A toy brand sells radio-controlled building kits and has them made under contract. It wants a new model for children of six and over: a tracked reconnaissance robot that the child builds, drives, takes apart and builds again. It needs tracks, gears that can be seen working, and a mock cannon that fires nothing but can be aimed by hand. It is driven indoors on hard floors. The brand supplies the 2.4 GHz hand controller.

Pieces must fit the brand's other sets: 3.0 mm peg holes on a 6 mm grid, stacked courses of 11 mm, and cross-shaped axles 4.2 mm across with 1.5 mm arms.

The maker is a contract toy factory with moulding, a tool room, printing, packing and assembly lines. Nearby suppliers offer die casting, stamping, springs, turned parts, rubber, textiles, motors and circuit boards.

| Target | Value |
|---|---|
| Volume | 50,000 a year |
| Size, built | at most 200 x 125 x 145 mm (length, width, height) |
| Mass with cells | at most 320 g |
| Supply | AAA cells (IEC LR03, up to 10.5 x 44.5 mm), 4.5 V, about 2.8 W driving |
| Running time | 1 h |
| Speed | at least 0.25 m/s; turns on the spot |
| Cannon | tilts at least 30 degrees, stays where it is set |
| Building | no push above 70 N, with both hands |
| Rough play | 3 N on any raised tip breaks nothing; pieces may come off and go back on |
| Safety | EN 71-1 and EN IEC 62115; cells behind a cover that needs a tool, its screw staying in place |
| Factory cost | at most 9.50 US dollars, without controller and packing |

**Design reasoning**

**What the drive has to do**

At 290 g the robot weighs 2.8 N. Rolling straight on a hard floor is easy; turning on the spot is the real load. With 60 mm of track on the floor and a friction of 0.5, the scrubbing moment is about 0.5 x 2.8 x 60 / 4 = 21 N mm. The tracks run 84.5 mm apart, so each must push with 0.25 N, and about twice that with rolling drag.

Two motors, one a side, give steering without a steering mechanism. I take 130-size brushed motors: 4.5 V, about 10,000 rpm, 0.3 A running. Two of them and the receiver draw 0.62 A, which is the 2.8 W allowed. Three AAA cells give the voltage.

One turn of the sprocket moves 12.5 links of 8.9 mm, or 111 mm. Three stages of 10 to 32 teeth, one of 10 to 25, and an open pair of 28 to 20 make 58.5 to 1. That is 171 rpm and 0.32 m/s with a full 4.5 V at the motors. I rate each sprocket at 16 mN m (0.5 x 58.5 x 0.9^5 gives 17), which is 0.9 N at the links' pins against the 0.5 N needed. A worm would save gears but waste around half the power, and the running time can't spare it.

**Two motors in 42 mm**

Tracks 25.5 mm wide, open gears and 6 mm walls leave 42 mm between the walls at 110 mm overall. Two 25 mm cans end to end, each with 9.4 mm of shaft, need 69. The robot would then be 137 mm wide, past the 125 allowed, so I set the motors crosswise, one ahead of the output axis and one behind it, pointing opposite ways. Each gear train folds back and forth between two 2 mm steel pins 10.5 mm apart.

The last inner stage carries the stall. The motor fuses and cells limit a stall to about 2.05 mN m, so the third gear sees 2.05 x 32.8 x 0.9^3 = 49 mN m, or 16 N on its 3 mm pitch radius. With a face of 3.7 mm, module 0.6 and a form factor near 0.3, that is 24 MPa. The earlier stages' 1.9 mm face and module 0.5 would take it to 69 MPa, about what acetal yields at.

The fast gears are acetal, greased. Where load is high and speed low I pair acetal with nylon: third gear on output gear, middle gear on wheel gears, links on sprocket.

The cost aim rules out bought gearboxes and ball bearings. Axles run in plain moulded holes, 4.45 mm in the walls, and one housing shape closes both sides of the motor frame. Each wheel axle also runs in an ear of that frame. In the 6 mm wall alone, 0.25 mm of play would let a wheel lean 2.4 degrees; with the ear it stays at about 1, counting the 0.1 mm that the motor unit can shift on its pegs.

**Tracks without a tensioner**

A rubber belt on fixed centres must be stretched, and its pull would load the plain bearings all the time. I use 26 acetal links a side that snap together, so a child can also mend a track. A pitch of 8.9 mm at 12.5 links a turn puts the pins at 8.9 / (2 sin 14.4°) = 17.9 mm radius. The sprocket therefore has 25 notches, and the links' lugs take every second one. Small noses stop a joint bending backwards, which keeps the upper run off the middle gear; 2.95 mm is free there.

Every wheel is two discs back to back with a 2.4 mm groove for the lugs. Chamfers open its mouth to 3.6 mm and the lugs narrow to 0.6 mm, so a link 1.5 mm off line still finds its way in.

**A joint that a child can press**

A solid peg with 0.1 mm of interference would depend wholly on mould accuracy. I slit each peg and put a 3.1 mm bead near the tips of its prongs, with a 2.8 mm shank behind. The prongs give, and I expect about 5 N a peg, between 2 and 9 over the tolerances. Where many go in at once, some are plain, 2.8 mm thick, and only locate: the motor housing's four a side, and one of the four under the box on each angle beam. The motor unit therefore sits loose until the second wall closes on it. Axles are held by two small crush pads in each cross hole that takes one.

Such pegs hold little torque, so three loaded pieces get more than pegs in one line. The rear deck is one frame with three pegs in each wall. The cannon's posts stand in it on tenons. The angle beams have a toe under the front deck beam.

At this volume all plastic kit pieces are injection moulded, the structure in ABS. Beams part along their middle, so pegs lie in the parting, and slits and side holes run along the pull. The same long-beam mould makes walls and barrels.

**Box and cannon**

Three cells side by side, with the receiver board, make a box of 75 x 42 x 15 mm. Under the belly there is only 12.5 mm. On the deck it would lift the cannon by 15 mm, from 130 to the full 145 mm allowed. So it goes in front, where its cover also opens without dismantling anything. Sloping it at 45 degrees makes it reach 11 mm less far forward than a level box. It leads the robot into every table leg, so it is tinted polycarbonate.

The cells are spaced 17 mm apart at one place to let the cover's screw through. A nylon washer on its thread keeps it in the base. Contacts are nickel-plated brass plates, with a soldered spring at each cell's minus end.

The cannon is keyed on an axle that turns in two posts. A 4 x 1.5 mm O-ring in each post sits in a 6.5 mm gland round the 4.2 mm axle: 1.15 mm of room, 23% squeeze. I estimate 30 N mm of friction against 7 of weight. A ratchet would hold too, but only in steps.

**Leads, assembly, service**

The factory builds the motor unit and the box. Motor leads are soldered and tied before the housing closes, leave through a notch in its top, run under the deck and plug into the box from below. The minus lead lies in a duct in the box's floor. No lead crosses a moving joint. The child stacks the walls and fits the wheel axles with their bushes, which can't be reached later. Then the walls are pressed onto the motor unit, angle beams and cross beams; drive axles, gears and tracks follow, then cannon and box.

**Against the brief**

- Fit with other sets: sizes met, with 3.0 mm holes, a 6 mm grid, 8.5 + 2.5 = 11 mm courses and 4.2 x 1.5 mm axles; grip on the brand's own pieces to be tested.
- Size: met, about 173 x 110 x 130 mm of 200 x 125 x 145.
- Mass: not shown. The estimate of 290 g is only 9% under the 320 allowed, so the pieces' volumes must be summed and a set weighed.
- Supply: met, 4.5 V and 2.8 W; the bay takes cells of 10.5 x 44.5 mm.
- Running time: missed by estimate, to be tested. It takes 0.62 Ah at 0.62 A, and small alkaline cells lose capacity at that current, down to about 0.5 Ah, or 0.8 h. AA cells would last, but they aren't the AAA asked for, outgrow the box (3 x 14.5 = 43.5 mm against 42) and bring the robot to at least 290 + 3 x 11.5 = 325 g, so I ask the buyer: a shorter run, or AA cells, a bigger box and more mass?
- Speed: missed by calculation as the cells run down. The fuses and cells that cut a stall from 1.2 to 0.82 A take about 0.5 V at 0.3 A, which leaves 0.27 m/s on fresh cells. At 1.2 V a cell it is 0.23 even without that loss, against the 0.25 asked. It needs faster motors or less reduction, with the running time worked out again and the end of a charge tested; turning has nearly twice the force it needs.
- Cannon: travel met, 38.5 degrees against 30; holding to be tested.
- Building force: to be tested. The box has six pegs with beads and takes 6 x 5 = 30 N. The second wall goes over eleven pegs at once, four of them plain, one at 6 N and six at 5, so 36 N. If every bead came out at 9 N it would be 7 x 9 = 63 N, and the box 6 x 9 = 54. With beads on all their pegs they would take 99 and 72, and miss. Walls and box grip less with the plain pegs, so rough play is to be tested with them, also after repeated building, which wears prongs and crush pads.
- Rough play: to be tested. Sideways at the level muzzle, 3 N x 86 mm over posts 12 mm apart puts 21.5 N on each, 16 mm up. With the 3 N itself bending one post sideways, that is about 31 MPa in its tenon, under the 40 or so at which ABS yields. But the tenon's shoulder is sharp, and a notch factor of 1.3 uses up that margin: it must get a radius. Forced up past its stop, the cannon pulls its posts out at about 2 N and goes back on.
- Safety: cover and captive screw as asked; the rest is for the test house. The open gears close with about 6 N at a stall, and need a guard if a finger can reach them.
- Cost: not costed. Shared moulds, plain bearings and the common housing shape serve it, but all pieces and labour must be priced against the 9.50 dollars before release.

Weak spots, none settled: the box's lower edge is 4.3 mm above the floor and 57 mm ahead of the front axle, so the nose touches any ramp steeper than about 4 degrees; I ask the buyer whether the box must rise. Nothing takes up track wear, so how soon the lugs skip is to be tested. The last inner gear pair has little tooth overlap, an estimated 1.2 with its bearings' play, and must be run at a stall. The receiver's capacitor bridges only milliseconds, so its program must pulse the motors at each start. That program isn't in the model yet, nor is its stop on a lost signal.

Still open:

- Pegs without beads: no release until they are tried, for push and for grip.
- Speed, and the radius at the posts' tenons, with no change for either in the model below: no release until faster motors or less reduction, and the radius, are drawn and tested.
- Running time, or cell size and mass, with no change for it in the model below: no release until the buyer has chosen and, with AA cells, the bigger box is drawn clear of the floor and the cannon's tilt above it checked.

design.py (build123d, millimetres) builds the pieces and their assembly, and ends with product, the parts list, where each made piece names the folder of its shop programs. Its other words: bodies: what moves as one, the first standing still; joins: how the copies of a body hold; joints: a tree, each at 0 in the pose drawn; stops: copies that meet at the end of a range; loops: pins that close a linkage; couples: gears, screws, belts and cables; rolls: how it runs on the floor; cables: drawn only; order: each copy with the way it comes from, and how far; show: about six seconds of the product at work; along: threaded on before the wire is fixed; yearly: how many are made in a year; spec: the ratings, loads, sizes and flows of such a product; drives: what moves each axis; tolerances: datums, sizes and fits that matter, by piece. Part 1 of 2:

FILE: design.py
"""Tracked reconnaissance robot, built from a radio-controlled peg-and-beam kit. It faces -x; its left side is -y."""
import functools
import math

from build123d import *


# The kit's grid, pegs and axles
PITCH = 6
BEAM_H = 8.5
STRIP_T = 2.5
COURSE = BEAM_H + STRIP_T
FLANGE = 1.1
POCKET = 2  # depth of the beams' side pockets
RING = 1.2  # wall round a hole
HOLE = 3
PEG_L = 2.3
# A peg is slit, and only a bead near the tip of each prong is larger than the hole: it slides at 5 N, from 2 to 9 N within its band
PEG, PEG_SHANK, PEG_SLIT = 3.1, 2.8, 0.8  # the shank's play takes up the scatter of the pitch along a row
BEAD_W, BEAD_LAND, BEAD_BACK = 1.6, 0.3, 0.6  # its width, its length, and from its middle to the tip
PEG_NECK = 2.9  # over a rib behind each bead, on a peg that stands along the mould's pull and springs out of it
PEG_FLATS, FLAT_PLAY = 2.2, 0.06  # two flats key a barrel's end pegs and the fins' pins in the stars, so that none can roll
LEAD = 0.3
AXLE = 4.2
AXLE_ARM = 1.5
# A cross hole keys the axle with play, and two small crush pads grip it: it slides at about 20 N, from 6 N to the 32 at which the pads yield
CROSS_PLAY, GRIP, GRIP_W, GRIP_L = 0.1, 4.1, 0.9, 0.6
# Under and over on each size: a peg is 0.03 to 0.17 tight in its hole, an axle 0.03 to 0.23 between its pads
PEG_BANDS, AXLE_BANDS = {PEG: [-0.035, 0.035], HOLE: [-0.035, 0.035]}, {AXLE: [-0.05, 0.05], GRIP: [-0.08, 0.02]}
BEARING = 4.45  # round hole in which an axle runs
HUB_D = 7.2
BUSH_D, BUSH_L, SPACER_L = 7.5, 5, 2.5
SHORT_AXLE, PIVOT_AXLE, WHEEL_AXLE, BARREL_AXLE = 25, 28, 42, 109
PLAY = 0.25
DRAFT = 1
RIB_DRAFT = 0.6

# Track
LINKS = 26
LINK_PITCH = 8.9
CHAIN_R = 17.9  # from a wheel's axis to the links' pins
FIRST_PIN = 7  # degrees past the lowest point of the rear wheel
TRACK_W = 25.5
PAD_X0, PAD_X1 = -0.8, 7.7
PAD_TOP, PAD_T, TREAD = 3.8, 1.3, 0.5
TREAD_W, TREAD_STROKES, TREAD_EDGE = 1.1, 7, 1.2
EYE_R, TONGUE_R = 3.6, 1.9  # on its cheeks a link beds on the wheels with its pins at CHAIN_R
CHEEK_Y, CHEEK_T, CHEEK_GAP, TONGUE_T = 4, 1.2, 0.2, 1
WEB_X0, WEB_X1 = 3.7, 5.1
END_LEAN = 0.3  # of the cheeks' and tongues' ends above the pad, where the mould's halves shut on each other
LINK_PIN, LINK_EYE, LINK_BARB = 2.2, 2.4, 0.6  # the pin snaps so far into the eye
PIN_X = LINK_PITCH - (LINK_EYE - LINK_PIN) / 2  # pulled against the end of its eye, the pin gives the pitch
PIN_RAMP, CHEEK_FLARE = 1.4, 0.5  # the lead-ins over which two links are pushed together end to end, with 20 N
# Two noses on each pad butt on the next one, so that a joint bends back only 1.1 degrees: a slack run sags 1, and stays 2 off the middle gear
NOSE_GAP, NOSE_Y, NOSE_W = 0.1, 8.5, 3
BACK_BEND, FORWARD_BEND, LUG_PLAY = 1, 35, 0.3  # degrees
LUG_H, LUG_TIP, LUG_FLANK, LUG_W = 4.6, 0.7, 33, 2.2  # drive lug
LUG_CREST, LUG_BEVEL = 0.6, 1.4  # its sides narrow to the crest, so that a link that comes 1.5 off the middle still finds the groove

# Wheels and open gears
WHEEL_D, WHEEL_W, WHEEL_RIM, WHEEL_DISH = 28.5, 4, 1.3, 1.5
WHEEL_HOLES_R, WHEEL_BOSS = 9, 6.2
NOTCHES, NOTCH_R, NOTCH_W, NOTCH_FLANK = 25, 12.5, 1.2, 35  # the lugs take every second notch
GROOVE_LEAD = 0.6  # chamfer on each edge of the groove
MODULE = 1.25
MIDDLE_TEETH, WHEEL_TEETH, MUZZLE_TEETH = 28, 20, 10
GEAR_FACE, GEAR_WEB, GEAR_RIM = 4, 1.6, 1.3
LOBE_BACK = 0.4  # the middle gear's hub is so much shorter, which keeps the lobed plate off the track's cheeks
LOBE_R, LOBE_SIDE_R, LOBE_ROUND = 19, 13.5, 5
LOBE_HUB, LOBE_WEB, LOBE_HOLES = 2.1, 1.4, ((6.2, 30), (10.5, 60))

# Chassis
AXLE_Z = CHAIN_R + PAD_TOP + PAD_T + TREAD
RAIL_Z = AXLE_Z + 3 * COURSE
WALL_Y = 4 * PITCH
INSIDE_Y, OUTSIDE_Y = WALL_Y - PITCH / 2, WALL_Y + PITCH / 2
WALL_X = -2 * PITCH  # middle of the lower courses
DRIVE_X = -15
WHEEL_STEP = MODULE * (MIDDLE_TEETH + WHEEL_TEETH) / 2
GEAR_Y = OUTSIDE_Y + PLAY + SPACER_L + PITCH / 2
SPACER_Y = (GEAR_Y - (PITCH + SPACER_L) / 2, GEAR_Y + (PITCH + SPACER_L) / 2)
CHAIN_Y = SPACER_Y[1] + SPACER_L / 2 + WHEEL_W
FRONT_DECK_X, REAR_DECK_X = (-30, -18), (6, 18, 30)
TAIL_X = REAR_DECK_X[-1]
DECK_TOP = RAIL_Z + PITCH / 2
DECK_BAR = 2  # joins the three members of the rear deck, so that none can turn on its pegs
PLATE_D = 8
STRUT_Y, STRUT_W, STRUT_H = 15.5, 11, 19.9
STRUT_HOLES = (5, 11, 17)

# Angle beams that carry the box
SLOPE = 45
KNEE_X, KNEE_Z = -46.5, RAIL_Z - STRIP_T
ANGLE_Y = 3 * PITCH
NOSE_X = -7 * PITCH
HEEL = (NOSE_X - KNEE_X, RAIL_Z - COURSE - KNEE_Z)  # from the knee
SLOPE_HOLES = 7
TIE_AT = 4 * PITCH

# Cannon; s runs back along the barrel axle
ELEVATION = 19
POST_X, POST_L, POST_W = REAR_DECK_X[1], 32, 5.6
PIVOT_Z = DECK_TOP + POST_L / 2
PIVOT_S, PIVOT_DROP = 62, 22
BARREL_S, BARREL_R, BARREL_ROLLS = 42, 2 * PITCH, (180, 60, 300)  # the lowest stands on edge, the others lie flat
BALL_D, STAR_T, SPOKE_W, SPOKE_T = 6.6, 5.2, 3.2, 3
STAR_S = (BARREL_S - 5.5 * PITCH - STAR_T / 2, BARREL_S + 5.5 * PITCH + STAR_T / 2)
MUZZLE_S = STAR_S[0] - STAR_T / 2 - PLAY - PITCH / 2
SLEEVE_D, SLEEVE_L, SLEEVE_SOCKET = 6.4, 15.5, 6
SLEEVE_PADS = 1.2  # its crush pads rise from the socket's floor, so that the core pin draws off them
TAIL_BUSH_S = 92.5
FIN_R, FIN_W, FIN_AHEAD, FIN_BEHIND = 18, 7, 9, 13
CAP_D, CAP_H = 6, 3.5
TENON_W, TENON_T, TENON_L, TENON_PLAY = 5, 3.2, 3.5, 0.06  # keys a post in the rear deck
# An O-ring in each post is squeezed 23% between its gland and the pivot axle: the two keep the tilt with 30 N mm, against 7 of weight
RING_BORE, RING_CORD, GLAND_D, GLAND_L = 4, 1.5, 6.5, 1.9
POST_Y = PITCH + POST_W / 2
DEPRESSION = 38.5  # of tilt, until the muzzle lies on the box

# Motor unit; x and y from the output axis, z outward from the robot's middle
FINE_MODULE, PINION_TEETH, SPUR_TEETH, SHIFT = 0.5, 10, 32, 0.3
STAGE = FINE_MODULE * (PINION_TEETH + SPUR_TEETH) / 2
LAST_MODULE, LAST_TEETH, OUTPUT_TEETH, LAST_SHIFT = 0.6, 10, 25, 0.4  # coarser and wider, to bear a stall; contact ratio 1.4, and 1.2 with its play
TRAIN_ANGLE = 37
MOTOR_D, MOTOR_FLAT, MOTOR_L = 20, 15, 25  # 130 size, with the larger bosses of the FA-130 and a shaft that comes out in front only
MOTOR_NOSE, MOTOR_NOSE_L, MOTOR_TAIL, MOTOR_TAIL_L, SHAFT_OUT, SHAFT_L = 6.15, 1.7, 10, 2.3, 9.4, 36
MOTOR_Z, CUP_FLOOR, MOTOR_CRUSH = 6.6, 1.2, 0.3  # three crush ribs take up the scatter of the can's length
TAG_X, TAG_Y, TAG_Z = -9.7, 4, -22.5
STEEL_PIN, SIDE_PIN_L, MIDDLE_PIN_L = 2, 20, 34.5
PIN_HOLE, PIN_SEAT, PIN_FLOOR = 1.97, 3, 0.9
GEAR_Z, GEAR_STEP, SPUR_W, COMPOUND_L, END_PLAY = 8.5, 2.3, 1.9, 4.4, 0.2
OUTPUT_Z = GEAR_Z + 3 * GEAR_STEP
LAST_FACE, OUTPUT_RIM = 3.7, 10.2
THRUST_Z = OUTPUT_Z + LAST_FACE + END_PLAY
JOURNAL, PILOT_L = 7.3, 2
FRAME_T, SHELL, CUP_WALL, COLLAR = 1.5, 1.5, 1.35, 1.5
CASE_FLANK, CASE_END, CASE_TOP, CASE_BOTTOM, CASE_ROUND = 13, 31.45, 25.6, 11, 5
TOE_Z = AXLE_Z + CASE_TOP - 0.1
CASE_SCREWS = ((16, -7.5), (-28.5, 18.8))  # of one half; the frame's bosses for the other half's screws are its dowels
CASE_DOWELS = [(-x, y) for x, y in CASE_SCREWS]
CASE_LUG, CASE_LUG_T, CASE_BOSS, CASE_BOSS_H, DOWEL_PLAY = 7, 2, 4.6, 7.5, 0.1  # a boss hides the point of even the longest screw from a child's finger
PARTITION_AT, PARTITION_T = 9.6, 1.3  # between the gears and the other motor's tags and leads
CASE_LEAD = 0.5
CASE_PEGS = ((2 * PITCH, 0), (2.5 * PITCH, 2 * COURSE))
EAR_D, EAR_L = 7.4, 16
LEAD_X, LEAD_NOTCH, LEAD_Z = -3.5, 5, 2.8
TIE_W, TIE_T, TIE_HEAD, FORK = 2.5, 1, 3.6, 1.3
TIE_Y = CASE_TOP - SHELL - 0.1 - TIE_W
SCREW, SCREW_PILOT, SCREW_CLEAR, SCREW_RECESS = 2.2, 1.7, 2.5, 4.7

# Battery and receiver box; x down the slope from its upper end, y toward the left, z out of the slope
BOX_L, BOX_W, BOX_H, BOX_START = 75, 42, 15, -0.5
SEAM, SEAM_GAP, SEAM_LEAN = 19.5, 0.2, 4
FLOOR, COVER_WALL, BOX_ROUND, CROSS_RIB_X = PEG_L, 1.4, 1.6, 53
LAMP_AT, SWITCH_AT, SWITCH_TRAVEL = (14, 7.5), (12.5, -7.5), 2
# Inside the box
CELL_D, CELL_L = 10.3, 44.3  # IEC LR03 (AAA); the bay takes 10.5 x 44.5
CELL_Y, CELL_Z = (-13.9, 3.1, 13.9), FLOOR + CELL_D / 2
CONTACT_T, CONTACT_W, CONTACT_H, CONTACT_TAB = 0.5, 9, 8.5, 2.6
CONTACT_LIP, CONTACT_BARB = 1, 0.25
DIMPLE_D, DIMPLE_H = 2.4, 0.45  # a cell's plus pip may stand only 0.8, less than the lips
SPRING_D, SPRING_WIRE, SPRING_L, SPRING_FREE = 4.5, 0.4, 5.5, 9.5  # its end coil bears within the smallest minus contact of an IEC LR03, 4.3 across
BAY_X0 = 20.5
BAY_X1 = BAY_X0 + 2 * CONTACT_T + DIMPLE_H + CELL_L + SPRING_L
BAY_WALL, BAY_W, BAY_H = 1.2, 38.6, 13.3
DOOR_SCREW, DOOR_SEAT, DOOR_JOINT, KEEPER_T = (45, -5.4), 2, 4.1, 0.5
BOARD_X, BOARD_L, BOARD_W, BOARD_T, BOARD_Z = 10.3, 17, 38, 1, 6.5
BOARD_SCREWS = ((12.5, -15.5), (12.5, 15.5))
BOARD_SEAT, BOARD_PILOT = 3.2, 1.85  # even the longest screw stops short of the cover's skin
SOCKETS, SOCKET_SHIFT = ((15.5, 4), (15.5, -4)), 0.55  # the pins of JST PH, two poles, and how far they stand off the body's middle
SOCKET_L, SOCKET_W, SOCKET_H, SOCKET_DEPTH, PLUG_H, POLE_STEP = 5.9, 4.5, 6, 4.8, 6.9, 2
SUPPLY_PADS = ((17.2, 11.3), (17.2, -11.3))
PIN_STEP, LEAD_HOLE, LAMP_RISE = 2.54, 0.9, 3
WIRE_D = 1
# The minus lead comes down between two ribs at the bay's far end, and lies sunk in the floor, under nibs, a cell and a contact plate
DUCT_W, DUCT_DEPTH, DUCT_NIB, DUCT_RIB = 1.2, 1.2, 0.12, 1.2
DUCT = ((BAY_X1, -7), (66.5, -7), (62.2, SUPPLY_PADS[1][1]), SUPPLY_PADS[1])
DOOR_THREAD, KEEPER_BORE = 2, 1.7  # the retaining washer is bought with a bore near the root of the M2 thread
TAB_W, TAB_HOLE, TAB_HOLE_Y = 3.2, 1, 9.5


def polar(r, angle):
    return r * math.cos(math.radians(angle)), r * math.sin(math.radians(angle))


def row(count):
    """The places of a beam's holes, about its middle."""
    return [(k - (count - 1) / 2) * PITCH for k in range(count)]


def at_z(z, sketch):
    return Pos(0, 0, z) * sketch


def disc(d, *places):
    with BuildSketch() as s:
        with Locations(*(places or [(0, 0)])):
            Circle(d / 2)
    return s.sketch


def oblong(x0, x1, y0, y1, radius=0):
    with BuildSketch() as s:
        with Locations(((x0 + x1) / 2, (y0 + y1) / 2)):
            Rectangle(abs(x1 - x0), abs(y1 - y0))
        if radius:
            fillet(s.vertices(), radius)
    return s.sketch


def outline(*corners):
    with BuildSketch() as s:
        Polygon(*corners, align=None)
    face = s.sketch.face()
    return face if face.normal_at().Z > 0 else -face


def cross(play):
    """The section of the kit's axle, with play."""
    with BuildSketch() as s:
        Rectangle(2 * AXLE, AXLE_ARM + play)
        Rectangle(AXLE_ARM + play, 2 * AXLE)
        Circle((AXLE + play) / 2, mode=Mode.INTERSECT)
    return s.sketch


def grip_pads(length):
    """Two pads, along x, that bear on opposite tips of an axle."""
    with BuildPart() as p:
        with BuildSketch():
            Rectangle(AXLE + 1, GRIP_W)
            Circle(GRIP / 2, mode=Mode.SUBTRACT)
        extrude(amount=length / 2, both=True)
    return p.part


def cross_hole(z0, z1, pads_z=0.0, pads_l=GRIP_L):
    with BuildPart() as p:
        extrude(at_z(z0, cross(CROSS_PLAY)), amount=z1 - z0)
        add(at_z(pads_z, grip_pads(pads_l)), mode=Mode.SUBTRACT)
    return p.part


@functools.cache
def split_peg(length, width, necked):
    """Along z; its prongs spring along x, and it is so wide along y."""
    bead, root = length - BEAD_BACK, length - PEG_L + 0.05
    behind = [(1, 0), (PEG_NECK / 2, 0), (PEG_NECK / 2, bead - BEAD_LAND)] if necked else [(1, bead - 0.8)]
    with BuildPart() as p:
        with BuildSketch(Plane.XZ):
            Polygon(*behind, (PEG / 2, bead - BEAD_LAND / 2), (PEG / 2, bead + BEAD_LAND / 2), (PEG_SHANK / 2, length - 0.15), (1, length - 0.15), align=None)
        revolve(axis=Axis.Z)
        extrude(oblong(-PEG, PEG, -BEAD_W / 2, BEAD_W / 2), amount=length, mode=Mode.INTERSECT)
        with BuildSketch(Plane.XZ):
            Polygon((0, 0), (PEG_SHANK / 2, 0), (PEG_SHANK / 2, length - 0.15), (PEG_SHANK / 2 - LEAD, length), (0, length), align=None)
        revolve(axis=Axis.Z)
        with BuildSketch(Plane.XZ):
            with Locations((0, root + PEG_L)):
                SlotOverall(2 * PEG_L, PEG_SLIT, rotation=90)
        extrude(amount=PEG, both=True, mode=Mode.SUBTRACT)
        extrude(oblong(-PEG, PEG, -width / 2, width / 2), amount=length, mode=Mode.INTERSECT)
    return p.part


def keyed_hole():
    """A peg hole with two flats along x."""
    with BuildSketch() as s:
        Circle(HOLE / 2)
        Rectangle(2 * HOLE, PEG_FLATS + FLAT_PLAY, mode=Mode.INTERSECT)
    return s.sketch


def peg(at, way, length=PEG_L, width=PEG, necked=False):
    """Its slit runs along z, the way the mould opens."""
    spring = (1, 0, 0) if way[2] else (-way[1], way[0], 0)
    return Plane(origin=at, x_dir=spring, z_dir=way) * split_peg(length, width, necked)


def locator(at, way):
    """A plain peg, thinner than its hole: it only locates, and adds nothing to the push."""
    with BuildPart() as p:
        extrude(disc(PEG_SHANK), amount=PEG_L)
        chamfer(p.edges().sort_by(Axis.Z)[-1], LEAD)
    return Plane(origin=at, z_dir=way) * p.part


def teeth(module, count, shift=0.0, addendum=1.0, backlash=0.16):
    """An involute gear of 20 degrees with a tooth on +x; the backlash is in modules."""
    pitch = module * count / 2
    pressure = math.radians(20)
    base, tip, root = pitch * math.cos(pressure), pitch + module * (addendum + shift), pitch - module * (1.25 - shift)
    involute = lambda a: math.tan(a) - a
    thick = module * (math.pi / 2 + 2 * shift * math.tan(pressure) - backlash / 2)
    half = lambda r: math.degrees(thick / (2 * pitch) + involute(pressure) - involute(math.acos(min(base / r, 1))))
    foot = base if base > root + 0.1 * module else root
    flank = (foot, 0.55 * foot + 0.45 * tip, tip)
    edges = []
    for k in range(count):
        middle, step = 360 * k / count, 360 / count
        rise, fall = [[polar(r, middle + way * half(r)) for r in flank] for way in (-1, 1)]
        gap = [polar(root, middle + half(foot)), polar(root, middle + step - half(foot))]
        edges += [Edge.make_three_point_arc(*rise), Edge.make_line(rise[2], fall[2]), Edge.make_three_point_arc(*fall[::-1]), Edge.make_line(*gap)]
        if foot > root:
            edges += [Edge.make_line(fall[0], gap[0]), Edge.make_line(gap[1], polar(foot, middle + step - half(foot)))]
    return Face(Wire(edges))


def pocket(face, holes):
    """A beam's side pocket: its face less the flanges and the rings round the holes (x, y, d)."""
    with BuildSketch() as s:
        add(face)
        offset(amount=-FLANGE, kind=Kind.INTERSECTION)
        for x, y, d in holes:
            with Locations((x, y)):
                Circle(d / 2 + RING, mode=Mode.SUBTRACT)
    return s.sketch


def beam(face, holes, pegs, width=PITCH):
    """A beam of that side face, with ringed holes along z, and its pegs."""
    sunk = pocket(face, holes)
    with BuildPart() as p:
        extrude(face, amount=width / 2, both=True)
        extrude(at_z(width / 2, sunk), amount=POCKET, dir=(0, 0, -1), mode=Mode.SUBTRACT)
        extrude(at_z(-width / 2, sunk), amount=POCKET, dir=(0, 0, 1), mode=Mode.SUBTRACT)
        for d in {h[2] for h in holes}:
            extrude(disc(d, *[h[:2] for h in holes if h[2] == d]), amount=width, both=True, mode=Mode.SUBTRACT)
        add(pegs)
    return p.part


def beam_holes(count):
    return [(x, 0, HOLE if x else BEARING) for x in row(count)]


def side_pegs(count, ways=(-1, 1)):
    """They stand over the odd holes and under the even ones."""
    return [peg((x, (-1) ** k * BEAM_H / 2, 0), (0, (-1) ** k, 0)) for k, x in enumerate(row(count)) if (-1) ** k in ways]


def end_pegs(half, width=PEG):
    return [peg((way * half, 0, 0), (way, 0, 0), width=width) for way in (-1, 1)]


def beam_face(half):
    return oblong(-half, half, -BEAM_H / 2, BEAM_H / 2)


def straight_beam(count, end_width=PEG):
    half = count * PITCH / 2
    return beam(beam_face(half), beam_holes(count), side_pegs(count) + end_pegs(half, end_width))


def make_long_beam():
    return straight_beam(11, PEG_FLATS)


def make_cross_beam():
    return straight_beam(7)


def make_short_beam():
    return straight_beam(5)


def gland():
    face, floor = POST_W / 2, POST_W / 2 - GLAND_L
    with BuildPart() as p:
        with BuildSketch(Plane.XZ):
            Polygon((0, 0), (BEARING / 2, 0), (BEARING / 2, floor), (GLAND_D / 2, floor), (GLAND_D / 2, face - LEAD), (GLAND_D / 2 + LEAD, face), (0, face), align=None)
        revolve(axis=Axis.Z)
    return p.part


def make_friction_ring():
    with BuildPart() as p:
        Torus((RING_BORE + RING_CORD) / 2, RING_CORD / 2)
    return p.part


def make_post():
    """Its foot, at -x, is a tenon with a peg on its end, and the gland opens toward the side from which the pivot axle is pushed in"""
    half = POST_L / 2
    with BuildPart() as p:
        add(beam(beam_face(half), beam_holes(5), side_pegs(5) + end_pegs(half)[1:], POST_W))
        extrude(disc(BEAM_H - 0.2), amount=POST_W / 2)
        add(gland(), mode=Mode.SUBTRACT)
        extrude(oblong(-half, row(5)[0] - HOLE / 2 - 0.1, -HOLE / 2, HOLE / 2), amount=POST_W / 2, both=True)  # the tenon's root
        extrude(oblong(-half - TENON_L, -half, -TENON_W / 2, TENON_W / 2), amount=TENON_T / 2, both=True)
        chamfer(p.faces().sort_by(Axis.X)[0].edges().filter_by(Axis.Z), LEAD)
        add(peg((-half - TENON_L, 0, 0), (-1, 0, 0)))
    return p.part


def post_sockets():
    across, along = (TENON_T + TENON_PLAY) / 2, (TENON_W + TENON_PLAY) / 2
    with BuildPart() as p:
        for x in (-PITCH, PITCH):
            mouth = at_z(-PITCH / 2, oblong(x - across - LEAD, x + across + LEAD, -along - LEAD, along + LEAD))
            extrude(mouth, amount=2 * LEAD, taper=45)
            extrude(at_z(-PITCH / 2, oblong(x - across, x + across, -along, along)), amount=TENON_L + TENON_PLAY)
    return p.part


def make_rear_deck():
    """Three cross members in one frame, with three pegs in each wall."""
    members = [x - POST_X for x in REAR_DECK_X]
    with BuildPart() as p:
        for y in members:
            outward = side_pegs(7, [way for way in (-1, 1) if way * y > 0])
            add(Pos(0, y) * beam(beam_face(INSIDE_Y), beam_holes(7), outward + end_pegs(INSIDE_Y)))
        for way in (-1, 1):
            for ahead, behind in zip(members, members[1:]):
                extrude(oblong(way * INSIDE_Y, way * (INSIDE_Y - DECK_BAR), ahead + BEAM_H / 2, behind - BEAM_H / 2), amount=PITCH / 2, both=True)
            extrude(Pos(way * PITCH, 0) * beam_face(PITCH / 2), amount=PITCH / 2, both=True)
        extrude(disc(HOLE, (-PITCH, 0), (PITCH, 0)), amount=PITCH, both=True, mode=Mode.SUBTRACT)
        add(post_sockets(), mode=Mode.SUBTRACT)
    return p.part


def make_axle_beam():
    """The lowest course of a wall, with the bearings of all three axles"""
    half = WHEEL_STEP + PITCH
    holes = [(x, 0, HOLE if x % WHEEL_STEP else BEARING) for x in row(11)]
    pegs = [peg((WALL_X - DRIVE_X + x, BEAM_H / 2, 0), (0, 1, 0)) for x in row(11)[::2]]
    return beam(beam_face(half), holes, pegs)


def on_slope(along, out=0.0):
    """A point beside the angle beam's sloping row of holes, from its knee."""
    (ax, ay), (ox, oy) = polar(along, 180 + SLOPE), polar(out, 90 + SLOPE)
    return ax + ox, ay + oy


def make_angle_beam():
    half, end, back = BEAM_H / 2, (SLOPE_HOLES + 0.5) * PITCH, FRONT_DECK_X[0] - PITCH / 2 - KNEE_X
    mitre = half * math.tan(math.radians(SLOPE / 2))
    nose, heel = HEEL
    face = outline((back, -half), (back, half), (-mitre, half), on_slope(end, half), on_slope(end, -half), (mitre, -half))
    holes = [(nose, 0, HOLE), (nose + PITCH, 0, HOLE)]
    holes += [(*on_slope(k * PITCH), BEARING if k * PITCH == TIE_AT else HOLE) for k in range(1, SLOPE_HOLES + 1)]
    # One of the box's four pegs is plain, so that the box goes on with less than 70 N
    pegs = [(locator if k == 3 else peg)((*on_slope(k * PITCH, half), 0), (*on_slope(0, 1), 0)) for k in range(1, SLOPE_HOLES + 1, 2)]
    pegs += [peg((*on_slope(end), 0), (*on_slope(1), 0)), peg((nose, half, 0), (0, 1, 0)), peg((back, RAIL_Z - KNEE_Z, 0), (1, 0, 0))]
    with BuildPart() as p:
        add(beam(face, holes, pegs))
        extrude(disc(BEARING + RING, on_slope(TIE_AT)), amount=PITCH / 2, both=True)
        add(Pos(*on_slope(TIE_AT)) * Rot(0, 0, SLOPE) * cross_hole(-PITCH, PITCH), mode=Mode.SUBTRACT)
        # The heel's pegs go into the wall, and a toe between the deck beam and the motor housing takes the box's moment off the rear peg
        extrude(oblong(back - FLANGE, back + PITCH, TOE_Z - KNEE_Z, RAIL_Z - half - KNEE_Z), amount=PITCH / 2, both=True)
        extrude(oblong(nose - 1, nose + 1, heel, -half), amount=PITCH / 2, both=True)
        extrude(disc(HOLE + 1.3, (nose, heel)), amount=PITCH / 2, both=True)
        add([peg((nose, heel, way * PITCH / 2), (0, 0, way), necked=True) for way in (-1, 1)])
    return p.part


def make_strip():
    with BuildPart() as p:
        extrude(oblong(-5.5 * PITCH, 5.5 * PITCH, -PITCH / 2, PITCH / 2, 1), amount=STRIP_T / 2, both=True)
        chamfer(p.edges().group_by(Axis.Z)[0] + p.edges().group_by(Axis.Z)[-1], 0.4)
        with GridLocations(PITCH, 0, 11, 1):
            Hole(HOLE / 2)
    return p.part


def make_tail_strut():
    """Its origin is the outer of the two holes in its foot."""
    middle = STRUT_Y - 3 * PITCH
    inner, outer, foot = -middle + STRUT_W / 2, -middle - STRUT_W / 2, PITCH / 2
    with BuildPart() as p:
        with BuildSketch() as s:
            Polygon((outer, -foot), (2 * PITCH + foot, -foot), (2 * PITCH + foot, foot), (inner, foot), (inner, STRUT_H), (outer, STRUT_H), align=None)
            fillet(s.vertices(), 0.8)
            with Locations((0, 0), (2 * PITCH, 0), *[(-middle, y) for y in STRUT_HOLES]):
                Circle(HOLE / 2, mode=Mode.SUBTRACT)
        extrude(amount=STRIP_T / 2, both=True)
    return p.part


def make_round_plate():
    with BuildPart() as p:
        extrude(disc(PLATE_D), amount=STRIP_T)
        chamfer(p.edges().sort_by(Axis.Z)[-1], 0.4)
        extrude(at_z(STRIP_T, cross(CROSS_PLAY)), amount=-1, mode=Mode.SUBTRACT)
        add(peg((0, 0, 0), (0, 0, -1)))
    return p.part


def axle(length):
    with BuildPart() as p:
        extrude(disc(AXLE), amount=length / 2, both=True)
        chamfer(p.edges().filter_by(GeomType.CIRCLE), 0.4)
        with BuildSketch():
            with GridLocations(AXLE + AXLE_ARM, AXLE + AXLE_ARM, 2, 2):
                Rectangle(AXLE, AXLE)
        extrude(amount=length, both=True, mode=Mode.SUBTRACT)
    return p.part


def make_short_axle():
    return axle(SHORT_AXLE)


def make_pivot_axle():
    return axle(PIVOT_AXLE)


def make_wheel_axle():
    return axle(WHEEL_AXLE)


def make_barrel_axle():
    return axle(BARREL_AXLE)


def make_bush(length=BUSH_L):
    with BuildPart() as p:
        extrude(disc(BUSH_D), amount=length / 2, both=True)
        fillet(p.edges().filter_by(GeomType.CIRCLE), 0.4)
        add(cross_hole(-length, length), mode=Mode.SUBTRACT)
    return p.part


def make_spacer():
    return make_bush(SPACER_L)


def make_track_link():
    """x runs from its eye to its pin, z toward the wheels."""
    middle, tongue = LINK_PITCH / 2, CHEEK_Y - CHEEK_T - CHEEK_GAP
    lean = math.degrees(math.asin((EYE_R - TONGUE_R) / LINK_PITCH))
    with BuildSketch(Plane.XZ) as side:
        Circle(EYE_R)
        with Locations((LINK_PITCH, 0)):
            Circle(TONGUE_R)
        (ex, ez), (tx, tz) = polar(EYE_R, 90 - lean), polar(TONGUE_R, 90 - lean)
        Polygon((PAD_X0, -PAD_TOP), (PAD_X1, -PAD_TOP), (PAD_X1 + END_LEAN, 0), (LINK_PITCH + tx, tz), (ex, ez), (PAD_X0 - END_LEAN, 0), align=None)
    mouth, tip = tongue + CHEEK_GAP, tongue + CHEEK_GAP + LINK_BARB
    left = [(WEB_X0, mouth), (-LINK_EYE / 2 - 0.2, mouth), (-EYE_R - 0.1, mouth + CHEEK_FLARE), (-EYE_R - 0.1, CHEEK_Y), (WEB_X1, CHEEK_Y),
            (WEB_X1, tongue), (2 * LINK_PITCH, tongue), (2 * LINK_PITCH, tongue - TONGUE_T), (WEB_X1, tongue - TONGUE_T)]
    plan = outline(*left, *[(x, -y) for x, y in left[::-1]])
    flare = (LUG_H - 2.8) * math.tan(math.radians(LUG_FLANK)) + LUG_TIP / 2
    lug = outline((middle - flare - 0.1, -PAD_TOP), (middle + flare + 0.1, -PAD_TOP), (middle + flare, 2.8), (middle + LUG_TIP / 2, LUG_H), (middle - LUG_TIP / 2, LUG_H), (middle - flare, 2.8))
    lug_side = [(LUG_W / 2 + 0.08, -PAD_TOP - 0.1), (LUG_W / 2, LUG_H - LUG_BEVEL), (LUG_CREST / 2, LUG_H)]
    stroke = (TRACK_W - 2 * TREAD_EDGE - TREAD_W) / TREAD_STROKES
    turns = [((PAD_X0 + TREAD_EDGE, PAD_X1 - TREAD_EDGE)[k % 2], (k - TREAD_STROKES / 2) * stroke) for k in range(TREAD_STROKES + 1)]
    with BuildSketch(Plane.XY.offset(-PAD_TOP - PAD_T)) as zigzag:
        add(outline(*[(x - TREAD_W, y) for x, y in turns], *[(x + TREAD_W, y) for x, y in turns[::-1]]))
        add(oblong(PAD_X0 + TREAD_EDGE / 2, PAD_X1 - TREAD_EDGE / 2, -TRACK_W, TRACK_W), mode=Mode.INTERSECT)
    with BuildPart() as post:
        extrude(Plane.XZ * lug, amount=LUG_W, both=True)
        extrude(Plane.YZ * outline(*lug_side, *[(-y, z) for y, z in lug_side[::-1]]), amount=LINK_PITCH, both=True, mode=Mode.INTERSECT)
    # Each pin's ramp faces the link's free end, from where the next link's flared cheeks are pushed over it; its square side takes the pull
    front = PIN_X + LINK_PIN / 2
    ramp = [(front + 0.1, mouth), (front - PIN_RAMP, tip), (PIN_X - LINK_PIN, tip)]
    with BuildPart() as pins:
        extrude(Plane.XZ * disc(LINK_PIN, (PIN_X, 0)), amount=tip + 1, both=True)
        extrude(outline(*ramp, *[(x, -y) for x, y in ramp[::-1]]), amount=LINK_PIN, both=True, mode=Mode.INTERSECT)
        extrude(oblong(0, 2 * LINK_PITCH, LEAD - tongue, tongue - LEAD), amount=LINK_PIN, both=True, mode=Mode.SUBTRACT)
    with BuildPart() as p:
        add(drafted(plan, -PAD_TOP, EYE_R + 0.1))
        extrude(side.sketch, amount=2 * CHEEK_Y, both=True, mode=Mode.INTERSECT)
        add(post.part)
        extrude(at_z(-PAD_TOP, oblong(PAD_X0, PAD_X1, -TRACK_W / 2, TRACK_W / 2, 0.6)), amount=-PAD_T)
        for y in (-NOSE_Y, NOSE_Y):
            extrude(at_z(-PAD_TOP, oblong(PAD_X1, LINK_PITCH + PAD_X0 - NOSE_GAP, y - NOSE_W / 2, y + NOSE_W / 2)), amount=-PAD_T)
        extrude(zigzag.sketch, amount=-TREAD)
        extrude(Plane.XZ * disc(LINK_EYE), amount=2 * CHEEK_Y, both=True, mode=Mode.SUBTRACT)
        add(pins.part)
    return p.part


def drafted(face, z0, z1, draft=RIB_DRAFT):
    """A rib with straight sides on that footprint, narrowing from z0 to z1."""
    rim = face.faces()[0].outer_wire()
    top = rim.offset_2d(-abs(z1 - z0) * math.tan(math.radians(draft)), kind=Kind.INTERSECTION)
    corners = [e.start_point() for e in rim.order_edges()]
    above = [min((Vector(v) for v in top.vertices()), key=lambda v: (v - c).length) for c in corners]
    low, high = [[Vector(c.X, c.Y, z) for c in ring] for ring, z in ((corners, z0), (above, z1))]
    sides = [[low[k - 1], low[k], high[k], high[k - 1]] for k in range(len(low))]
    return Solid(Shell([Face(Wire.make_polygon(points)) for points in (low, high, *sides)])).fix()


def make_wheel():
    """Two stand back to back, and guide the links' lugs in the groove between their rims."""
    bosses = [polar(WHEEL_HOLES_R, a) for a in range(0, 360, 60)]
    with BuildPart() as p:
        extrude(at_z(NOTCH_W, disc(WHEEL_D)), amount=WHEEL_W - NOTCH_W)
        chamfer(p.edges().sort_by(Axis.Z)[-1], LEAD)
        chamfer(p.edges().sort_by(Axis.Z)[0], GROOVE_LEAD)
        extrude(disc(2 * NOTCH_R - 0.3), amount=NOTCH_W)
        with BuildSketch(Plane.XY.offset(WHEEL_W)):
            Circle(WHEEL_D / 2 - WHEEL_RIM)
            Circle(HUB_D / 2, mode=Mode.SUBTRACT)
            with Locations(*bosses):
                Circle(WHEEL_BOSS / 2, mode=Mode.SUBTRACT)
        extrude(amount=-WHEEL_DISH, mode=Mode.SUBTRACT)
        extrude(disc(HOLE, *bosses), amount=WHEEL_W, mode=Mode.SUBTRACT)
        add(cross_hole(0, WHEEL_W, WHEEL_W / 2), mode=Mode.SUBTRACT)
    return p.part


def make_sprocket():
    """The inner half of a rear wheel: its teeth fill the groove, and drive the links' lugs"""
    spread = LUG_TIP / 2 + 3 * math.tan(math.radians(NOTCH_FLANK))
    with BuildPart() as p:
        add(make_wheel())
        with BuildSketch(Plane.XY.offset(NOTCH_W + GROOVE_LEAD)):
            Circle(WHEEL_D / 2 - 0.05)
            with PolarLocations(NOTCH_R, NOTCHES):
                Polygon((0, LUG_TIP / 2), (0, -LUG_TIP / 2), (3, -spread), (3, spread), align=None, mode=Mode.SUBTRACT)
            Circle(NOTCH_R - 0.3, mode=Mode.SUBTRACT)
        extrude(amount=-NOTCH_W - GROOVE_LEAD - LUG_W / 2)
        extrude(disc(2 * NOTCH_R + 0.1), amount=-LUG_W, mode=Mode.SUBTRACT)
    return p.part


def web_gear(count, holes, circle, hub):
    bosses = [polar(circle, 360 * k / holes) for k in range(holes)]
    dish = disc(MODULE * (count - 2.5) - 2 * GEAR_RIM)
    with BuildPart() as p:
        extrude(teeth(MODULE, count), amount=GEAR_FACE / 2, both=True)
        for way in (-1, 1):
            extrude(at_z(way * GEAR_WEB / 2, dish), amount=way * GEAR_FACE, mode=Mode.SUBTRACT)
        extrude(disc(HOLE + 2 * RING, *bosses), amount=GEAR_FACE / 2, both=True)
        extrude(at_z(-PITCH / 2, disc(HUB_D)), amount=hub)
        extrude(disc(HOLE, *bosses), amount=PITCH, both=True, mode=Mode.SUBTRACT)
        add(cross_hole(-PITCH, PITCH), mode=Mode.SUBTRACT)
    return p.part


def make_middle_gear():
    return web_gear(MIDDLE_TEETH, 6, 10.5, PITCH - LOBE_BACK)


def make_wheel_gear():
    return web_gear(WHEEL_TEETH, 3, 7.6, PITCH)


def make_muzzle_pinion():
    with BuildPart() as p:
        extrude(teeth(MODULE, MUZZLE_TEETH), amount=PITCH / 2, both=True)
        add(cross_hole(-PITCH, PITCH, (PITCH - GRIP_L) / 2), mode=Mode.SUBTRACT)
    return p.part


def make_lobed_plate():
    tips = range(0, 360, 120)
    rounds = [polar(r, a + turn) for a in tips for r, turn in LOBE_HOLES]
    crosses = [polar(2 * PITCH, a) for a in tips]
    with BuildPart() as p:
        with BuildSketch() as s:
            with BuildLine():
                for a in tips:
                    ThreePointArc(polar(LOBE_R, a), polar(LOBE_SIDE_R, a + 60), polar(LOBE_R, a + 120))
            make_face()
            fillet(s.vertices(), LOBE_ROUND)
        extrude(amount=LOBE_WEB)
        extrude(disc(HOLE + 2 * FLANGE, *rounds), amount=LOBE_HUB)
        extrude(disc(AXLE + 2 * FLANGE), amount=LOBE_HUB)
        fillet(p.edges().group_by(Axis.Z)[-1], 0.4)
        extrude(disc(AXLE + 2 * FLANGE, *crosses), amount=LOBE_WEB + 0.2)  # low, as the track's cheeks pass over them
        extrude(disc(HOLE, *rounds), amount=LOBE_HUB, mode=Mode.SUBTRACT)
        for x, y in [(0, 0), *crosses]:
            add(Pos(x, y) * cross_hole(0, LOBE_HUB, GRIP_L / 2), mode=Mode.SUBTRACT)
    return p.part


def make_star():
    """Six balls on spokes; the barrels' end pegs and the fins' pins go into them."""
    balls = [polar(BARREL_R, a) for a in range(0, 360, 60)]
    with BuildPart() as p:
        with Locations(*balls):
            Sphere(BALL_D / 2)
        extrude(disc(4 * BARREL_R), amount=STAR_T / 2, both=True, mode=Mode.INTERSECT)
        with BuildSketch():
            for a in range(0, 180, 60):
                Rectangle(2 * BARREL_R, SPOKE_W, rotation=a)
        extrude(amount=SPOKE_T / 2, both=True)
        extrude(disc(HUB_D + 0.8), amount=STAR_T / 2, both=True)
        for a, ball in zip(range(0, 360, 60), balls):
            extrude(Pos(*ball) * Rot(0, 0, a + 90 * (a in BARREL_ROLLS[1:])) * keyed_hole(), amount=STAR_T, both=True, mode=Mode.SUBTRACT)
        extrude(disc(BEARING), amount=STAR_T, both=True, mode=Mode.SUBTRACT)
    return p.part


def sleeve_mouth():
    with BuildPart() as p:
        extrude(at_z(SLEEVE_L, disc(AXLE - 0.2)), amount=SLEEVE_SOCKET - SLEEVE_L, taper=DRAFT)
    return p.part


def make_muzzle_sleeve():
    """Its cross socket is at z = 0, its round mouth at the top."""
    half = SLEEVE_L / 2
    with BuildPart() as p:
        for z, draft in ((0, 0.1), (half, 0), (SLEEVE_L, 0.1)):
            with BuildSketch(Plane.XY.offset(z)) as section:
                RegularPolygon(SLEEVE_D / 2 - draft, 6, major_radius=False)
                fillet(section.vertices(), 1.8 - draft)
        loft(ruled=True)
        add(sleeve_mouth(), mode=Mode.SUBTRACT)
        add(cross_hole(0, SLEEVE_SOCKET, SLEEVE_SOCKET - SLEEVE_PADS / 2, SLEEVE_PADS), mode=Mode.SUBTRACT)
    return p.part


TRUNNION_TOP = PIVOT_DROP - BARREL_R - BEAM_H / 2
TRUNNION_ROW = [BARREL_S + x - PIVOT_S for x in row(11)]


def trunnion_holes():
    """Those of a strip; beside the hub one is blind, and one is left out."""
    return [Solid.make_cylinder(HOLE / 2, STRIP_T if abs(x) < PITCH else 2 * STRIP_T, Plane((x, TRUNNION_TOP, 0), z_dir=(0, -1, 0)))
            for x in TRUNNION_ROW if abs(x) > PITCH / 2]


def make_trunnion():
    """The strip under the lowest barrel, with a hub that is keyed on the pivot axle at its origin."""
    under = TRUNNION_TOP - STRIP_T
    with BuildPart() as p:
        extrude(oblong(TRUNNION_ROW[0] - PITCH / 2, TRUNNION_ROW[-1] + PITCH / 2, under, TRUNNION_TOP), amount=PITCH / 2, both=True)
        chamfer(p.edges().filter_by(Axis.X), 0.4)
        extrude(oblong(TRUNNION_ROW[7] - PITCH / 2, TRUNNION_ROW[9] + PITCH / 2, under - 1.2, under + 0.5), amount=PITCH / 2, both=True)
        extrude(disc(HUB_D), amount=PITCH - POST_W / 2 - 0.1, both=True)
        add(cross_hole(-PITCH, PITCH), mode=Mode.SUBTRACT)
        add(trunnion_holes(), mode=Mode.SUBTRACT)
    return p.part


def make_tail_fin():
    """x runs back from the rear star, z from the fin's outer face in toward the barrel axle."""
    eye, radius = FIN_R - BARREL_R, PITCH / 2
    with BuildSketch(Plane.YZ) as lug:
        with Locations((0, eye)):
            Circle(radius)
        Polygon((-radius - 0.3, STRIP_T), (radius + 0.3, STRIP_T), (radius, eye), (-radius, eye), align=None)
        add(Pos(0, eye) * Rot(0, 0, 90) * keyed_hole(), mode=Mode.SUBTRACT)
    with BuildPart() as p:
        extrude(lug.sketch, amount=STRIP_T, dir=(1, 0, 0))
        add(drafted(oblong(0, STRIP_T, -FIN_W, FIN_W), STRIP_T, eye + 2 * radius), mode=Mode.INTERSECT)
        with BuildSketch() as s:
            Polygon((-FIN_AHEAD, -FIN_W), (0, -FIN_W), (3, -3.5), (5, 0), (FIN_BEHIND, 0), (FIN_BEHIND, FIN_W), (-FIN_AHEAD, FIN_W), align=None)
            fillet(s.vertices(), 0.8)
            with Locations((-FIN_AHEAD + 3.5, -2), *[(FIN_BEHIND - 3 - k * PITCH, FIN_W / 2) for k in (0, 2)], (FIN_BEHIND - 8.2, FIN_W / 2)):
                Circle(HOLE / 2, mode=Mode.SUBTRACT)
        extrude(amount=STRIP_T)
    return p.part


def make_fin_pin():
    with BuildPart() as p:
        extrude(disc(CAP_D), amount=CAP_H, taper=DRAFT)
        fillet(p.edges().sort_by(Axis.Z)[-1], 0.5)
        extrude(at_z(CAP_H, disc(HOLE)), amount=-PEG_L, mode=Mode.SUBTRACT)
        add(peg((0, 0, 0), (0, 0, -1), STRIP_T + 2 * PEG_L, PEG_FLATS))
    return p.part


# The motor unit
SIDE_PIN_AT, MOTOR_AT = polar(STAGE, TRAIN_ANGLE), polar(2 * STAGE, TRAIN_ANGLE)
STAGES = [(OUTPUT_TEETH, LAST_TEETH), *3 * [(SPUR_TEETH, PINION_TEETH)]]  # from the output to the motor


def both_ways(*places):
    return [(way * x, y) for x, y in places for way in (1, -1)]


def motor_section(grow=0.0):
    with BuildSketch() as s:
        Circle(MOTOR_D / 2 + grow)
        Rectangle(MOTOR_FLAT + 2 * grow, 2 * MOTOR_D, mode=Mode.INTERSECT)
    return s.sketch


def case_section(inset=0.0):
    """The housing's outline: a V that holds the two motors between the wheel axles."""
    c, s = polar(1, TRAIN_ANGLE)
    flank, end, top, bottom = CASE_FLANK - inset, CASE_END - inset, CASE_TOP - inset, CASE_BOTTOM - inset
    right = [((flank - bottom * c) / s, -bottom), (end * c + flank * s, end * s - flank * c), ((end - top * s) / c, top)]
    with BuildSketch() as sketch:
        Polygon(*right, *[(-x, y) for x, y in right[::-1]], align=None)
        fillet(sketch.vertices(), CASE_ROUND - inset)
    return sketch.sketch


def case_lug(x, y, length=8):
    """A screw lug that reaches square to the housing's wall."""
    inward = TRAIN_ANGLE + (180 if y > 0 else 90)
    dx, dy = polar(length / 2, inward)
    with BuildSketch() as s:
        with Locations((x + dx * math.copysign(1, x), y + dy)):
            SlotCenterToCenter(length, CASE_LUG, rotation=inward if x > 0 else 180 - inward)
    return s.sketch


def case_room():
    rim = FRAME_T / 2
    with BuildPart() as p:
        extrude(at_z(rim, case_section(SHELL)), amount=INSIDE_Y - SHELL - rim, taper=DRAFT)
        extrude(at_z(rim, case_section(SHELL - CASE_LEAD)), amount=2 * CASE_LEAD, taper=45)
    return p.part


def bore(d, at, z):
    """A hole up from z, with a lead-in there."""
    with BuildPart() as p:
        extrude(at_z(z, disc(d, at)), amount=INSIDE_Y)
        extrude(at_z(z, disc(d + 2 * CASE_LEAD, at)), amount=1.5 * CASE_LEAD, taper=45)
    return p.part


def lead_notch():
    return drafted(oblong(LEAD_X - 2, LEAD_X + 2, CASE_TOP - 3, CASE_TOP + 1), FRAME_T / 2, FRAME_T / 2 + LEAD_NOTCH, 3)


def motor_room():
    """The inside of a motor's cup in the frame, from the collar on the plate's far side."""
    with BuildPart() as p:
        extrude(Pos(*MOTOR_AT, -FRAME_T / 2 - COLLAR) * Rot(0, 0, TRAIN_ANGLE) * motor_section(0.2), amount=MOTOR_Z + FRAME_T / 2 + COLLAR, taper=RIB_DRAFT)
    return p.part


def make_housing_half():
    """One shape for both sides: its own gear train lies at +x, the tail of the other side's motor at -x."""
    rim, ceiling = FRAME_T / 2, INSIDE_Y - SHELL
    tail, can = (-MOTOR_AT[0], MOTOR_AT[1]), MOTOR_L - MOTOR_Z
    wall = oblong(-PARTITION_AT - PARTITION_T / 2, -PARTITION_AT + PARTITION_T / 2, -CASE_END, CASE_END)
    (ax, ay), (bx, by) = CASE_DOWELS
    with BuildPart() as room:
        add(case_room())
        add(Rot(0, 0, -TRAIN_ANGLE) * drafted(wall, ceiling + 0.1, rim + 2 * CASE_LEAD + 0.2), mode=Mode.SUBTRACT)
    with BuildPart() as p:
        extrude(at_z(rim, case_section()), amount=INSIDE_Y - rim, taper=DRAFT)
        fillet(p.edges().group_by(Axis.Z)[-1], 0.8)
        for x, y in both_ways(*CASE_SCREWS):
            extrude(at_z(rim, case_lug(x, y)), amount=CASE_LUG_T, taper=DRAFT)
        extrude(at_z(rim, disc(SCREW_CLEAR, *CASE_SCREWS)), amount=CASE_LUG_T, mode=Mode.SUBTRACT)
        with BuildSketch(Plane.XY.offset(rim)):
            with Locations(CASE_DOWELS[0]):
                Circle((CASE_BOSS + DOWEL_PLAY) / 2)
            with Locations(CASE_DOWELS[1]):
                SlotCenterToCenter(2 * DOWEL_PLAY, CASE_BOSS + DOWEL_PLAY, rotation=math.degrees(math.atan2(by - ay, bx - ax)))
        extrude(amount=CASE_LUG_T, mode=Mode.SUBTRACT)
        add(room.part, mode=Mode.SUBTRACT)
        for d, boss, at, z in ((JOURNAL + 0.2, OUTPUT_RIM + 2.4, (0, 0), THRUST_Z), (STEEL_PIN + 0.05, STEEL_PIN + 2.6, SIDE_PIN_AT, THRUST_Z), (MOTOR_TAIL + 0.15, MOTOR_TAIL + 3.6, tail, can + MOTOR_CRUSH)):
            extrude(at_z(z, disc(boss, at)), amount=ceiling - z)
            add(bore(d, at, z), mode=Mode.SUBTRACT)
        with BuildSketch(Plane.XY.offset(can)):
            with Locations(tail), PolarLocations(MOTOR_TAIL / 2 + 1.2, 3):
                Rectangle(0.9, 0.4)
        extrude(amount=MOTOR_CRUSH)
        add(lead_notch(), mode=Mode.SUBTRACT)
        add([locator((x, y, INSIDE_Y), (0, 0, 1)) for x, y in both_ways(*CASE_PEGS)])
    return p.part


def screw_boss():
    """It stands on the frame, and is a dowel for the housing half on that side."""
    top = CASE_BOSS / 2 - CASE_BOSS_H * math.tan(math.radians(DRAFT))
    with BuildPart() as p:
        with BuildSketch(Plane.XZ):
            Polygon((0, 0), (CASE_BOSS / 2, 0), (top, CASE_BOSS_H - CASE_LEAD), (top - CASE_LEAD, CASE_BOSS_H), (0, CASE_BOSS_H), align=None)
        revolve(axis=Axis.Z)
    return p.part


def make_motor_frame():
    """It lies between the housing halves, and carries both motors, the gear pins and the inner ends of the wheel axles."""
    rim, cup = FRAME_T / 2, MOTOR_Z + CUP_FLOOR
    seat = Pos(*MOTOR_AT) * Rot(0, 0, TRAIN_ANGLE)
    ears = both_ways((WHEEL_STEP, 0))
    sides = (Location(), Rot(0, 180, 0))
    with BuildPart() as p:
        with BuildSketch():
            add(case_section())
            for x, y in both_ways(*CASE_SCREWS):
                add(case_lug(x, y))
            with Locations((0, 1)):
                SlotCenterToCenter(2 * WHEEL_STEP, EAR_D + 3)
        extrude(amount=rim, both=True)
        for side in sides:
            extrude(side * at_z(rim, disc(EAR_D, *ears)), amount=EAR_L / 2 - rim, taper=RIB_DRAFT)
            extrude(side * at_z(rim, seat * motor_section(CUP_WALL)), amount=cup - rim, taper=DRAFT)
            extrude(side * at_z(-rim, seat * motor_section(CUP_WALL)), amount=-COLLAR, taper=DRAFT)
            extrude(side * at_z(rim, disc(STEEL_PIN + 2.6, SIDE_PIN_AT)), amount=GEAR_Z - END_PLAY - rim, taper=DRAFT)
            extrude(side * at_z(rim, disc(STEEL_PIN + 2.8)), amount=cup - rim, taper=DRAFT)
            extrude(side * at_z(cup, disc(STEEL_PIN + 1.8)), amount=GEAR_Z + GEAR_STEP - END_PLAY - cup)
            # The screws' bosses, and a fork that holds a motor's leads in line with the housing's notch
            add([side * Pos(x, y, rim) * screw_boss() for x, y in CASE_DOWELS])
            for way in (-1, 1):
                x, y = LEAD_X + way * WIRE_D / 2, TIE_Y - END_PLAY
                add(side * drafted(oblong(x, x + way * FORK, y - FORK, y), rim, LEAD_Z + 2 * WIRE_D))
        for side in sides:
            add(side * motor_room(), mode=Mode.SUBTRACT)
            extrude(side * disc(MOTOR_NOSE + 0.07, MOTOR_AT), amount=cup, mode=Mode.SUBTRACT)
            extrude(side * at_z(MOTOR_Z, disc(MOTOR_NOSE + 2 * LEAD, MOTOR_AT)), amount=1.5 * LEAD, taper=45, mode=Mode.SUBTRACT)
            extrude(side * disc(BEARING + 0.05, *ears), amount=EAR_L / 2, taper=-RIB_DRAFT, mode=Mode.SUBTRACT)
            extrude(side * at_z(PIN_FLOOR, disc(PIN_HOLE, SIDE_PIN_AT)), amount=GEAR_Z, mode=Mode.SUBTRACT)
            extrude(side * disc(PIN_HOLE), amount=PIN_SEAT, mode=Mode.SUBTRACT)
            for z, at in ((PIN_SEAT, (0, 0)), (PIN_FLOOR + PIN_SEAT, SIDE_PIN_AT)):
                extrude(side * at_z(z, disc(PIN_HOLE, at)), amount=GEAR_Z, taper=-RIB_DRAFT, mode=Mode.SUBTRACT)
            extrude(side * disc(SCREW_PILOT, *both_ways(*CASE_SCREWS)), amount=PIN_SEAT, mode=Mode.SUBTRACT)
            extrude(side * at_z(PIN_SEAT, disc(SCREW_PILOT, *CASE_DOWELS)), amount=CASE_BOSS_H, taper=-RIB_DRAFT, mode=Mode.SUBTRACT)
    return p.part


def pinion_teeth():
    return teeth(FINE_MODULE, PINION_TEETH, SHIFT, 0.9, 0.2)


def spur_teeth():
    return teeth(FINE_MODULE, SPUR_TEETH, -SHIFT, 1, 0.2)


def make_motor_pinion():
    with BuildPart() as p:
        extrude(pinion_teeth(), amount=3)
        extrude(disc(PIN_HOLE - 0.02), amount=3, mode=Mode.SUBTRACT)
        chamfer(p.edges().filter_by(lambda e: e.is_closed), 0.2)
    return p.part

def make_compound_gear():
    with BuildPart() as p:
        extrude(spur_teeth(), amount=SPUR_W)
        extrude(pinion_teeth(), amount=COMPOUND_L)
        extrude(disc(STEEL_PIN + 0.1), amount=COMPOUND_L, mode=Mode.SUBTRACT)
    return p.part


def make_third_gear():
    length = GEAR_STEP + LAST_FACE
    with BuildPart() as p:
        extrude(spur_teeth(), amount=SPUR_W)
        extrude(teeth(LAST_MODULE, LAST_TEETH, LAST_SHIFT, 0.95, 0.2), amount=length)
        extrude(disc(STEEL_PIN + 0.1), amount=length, mode=Mode.SUBTRACT)
    return p.part


def make_output_gear():
    length = INSIDE_Y - END_PLAY - OUTPUT_Z
    with BuildPart() as p:
        extrude(teeth(LAST_MODULE, OUTPUT_TEETH, -LAST_SHIFT, 1.05, 0.2), amount=LAST_FACE)
        extrude(at_z(GEAR_WEB, disc(OUTPUT_RIM)), amount=LAST_FACE, mode=Mode.SUBTRACT)
        extrude(disc(JOURNAL), amount=length)
        chamfer(p.edges().sort_by(Axis.Z)[-1], LEAD)
        extrude(disc(STEEL_PIN + 0.1), amount=PILOT_L, mode=Mode.SUBTRACT)
        add(cross_hole(PILOT_L, length, (PILOT_L + length) / 2), mode=Mode.SUBTRACT)
    return p.part


def make_motor():
    with BuildPart() as p:
        extrude(motor_section(), amount=-MOTOR_L)
        extrude(disc(MOTOR_NOSE), amount=MOTOR_NOSE_L)
        extrude(disc(MOTOR_TAIL), amount=-MOTOR_L - MOTOR_TAIL_L)
        for way in (-1, 1):
            extrude(at_z(TAG_Z, oblong(TAG_X, -MOTOR_FLAT / 2, way * TAG_Y - 0.15, way * TAG_Y + 0.15)), amount=1, both=True)
        extrude(at_z(SHAFT_OUT - SHAFT_L - 0.1, disc(STEEL_PIN + 0.04)), amount=2 * MOTOR_L, mode=Mode.SUBTRACT)
    return p.part


def make_motor_shaft():
    """The straight knurl under the pinion is left plain"""
    with BuildPart() as p:
        extrude(at_z(SHAFT_OUT, disc(STEEL_PIN)), amount=-SHAFT_L)
        chamfer(p.edges().filter_by(GeomType.CIRCLE), 0.2)
    return p.part


def make_capacitor():
    with BuildPart() as p:
        Cylinder(2, 2, rotation=(0, 90, 0))
        fillet(p.edges().filter_by(GeomType.CIRCLE), 0.7)
        Cylinder(0.25, 2 * TAG_Y - 0.3, rotation=(90, 0, 0))
    return p.part


def make_lead_tie():
    """Drawn tight round a motor's two leads; it can't pass the notch, and takes a pull off the tags."""
    with BuildPart() as p:
        with BuildSketch():
            SlotOverall(2 * (WIRE_D + TIE_T), WIRE_D + 2 * TIE_T, rotation=90)
            add(oblong(WIRE_D / 2, WIRE_D / 2 + TIE_HEAD, -WIRE_D - TIE_T, WIRE_D + TIE_T, 0.5))
            SlotOverall(2 * WIRE_D, WIRE_D, rotation=90, mode=Mode.SUBTRACT)
        extrude(amount=TIE_W)
    return p.part


def steel_pin(length):
    with BuildPart() as p:
        extrude(disc(STEEL_PIN), amount=length)
        chamfer(p.edges().filter_by(GeomType.CIRCLE), 0.2)
    return p.part


def pan_screw(d, length, head, height, point):
    with BuildPart() as p:
        with BuildSketch(Plane.XZ):
            Polygon((0, -length), (point[0] / 2, -length), (d / 2, point[1] - length), (d / 2, 0), (head / 2, 0), (head / 2, 0.55 * height), (0.32 * head, height), (0, height), align=None)
        revolve(axis=Axis.Z)
        with BuildSketch(Plane.XY.offset(height)):
            Rectangle(0.5 * head, 0.5)
            Rectangle(0.5, 0.5 * head)
        extrude(amount=-0.6 * height, mode=Mode.SUBTRACT)
    return p.part


def make_insert():
    with BuildPart() as p:
        extrude(disc(3), amount=-4)
        extrude(disc(2), amount=-4, mode=Mode.SUBTRACT)
    return p.part


def make_screw_keeper():
    """The battery screw cuts its thread in this washer's small bore, behind the base, and so stays there when the cover is off.
    The bore is drawn at the thread's major diameter, like every thread"""
    with BuildPart() as p:
        extrude(disc(4), amount=KEEPER_T)
        extrude(disc(DOOR_THREAD), amount=KEEPER_T, mode=Mode.SUBTRACT)
    return p.part


# The battery and receiver box
CONTACT_SPANS = ((BAY_X0, CELL_Y[2], CELL_Y[2]), (BAY_X1, CELL_Y[1], CELL_Y[2]), (BAY_X0, CELL_Y[0], CELL_Y[1]), (BAY_X1, CELL_Y[0], CELL_Y[0]))
CRADLE_X = (36.5, 58)


BOX_PEGS = [(k * PITCH - BOX_START, way * ANGLE_Y) for k in range(1, SLOPE_HOLES + 1, 2) for way in (-1, 1)]


def duct():
    """The groove of the minus lead, narrowed by three pairs of nibs."""
    y = DUCT[-1][1]
    with BuildSketch() as s:
        for start, end in zip((Vector(DUCT[0]) - (DUCT_W / 2, 0), *DUCT[1:]), DUCT[1:]):
            run = Vector(end) - Vector(start)
            with Locations(Vector(start) + run / 2):
                SlotCenterToCenter(run.length, DUCT_W, rotation=math.degrees(math.atan2(run.Y, run.X)))
        with Locations(*[(x, y + way * DUCT_W / 2) for x in (28, 44, 60) for way in (-1, 1)]):
            Rectangle(1.5, 2 * DUCT_NIB, mode=Mode.SUBTRACT)
    return s.sketch
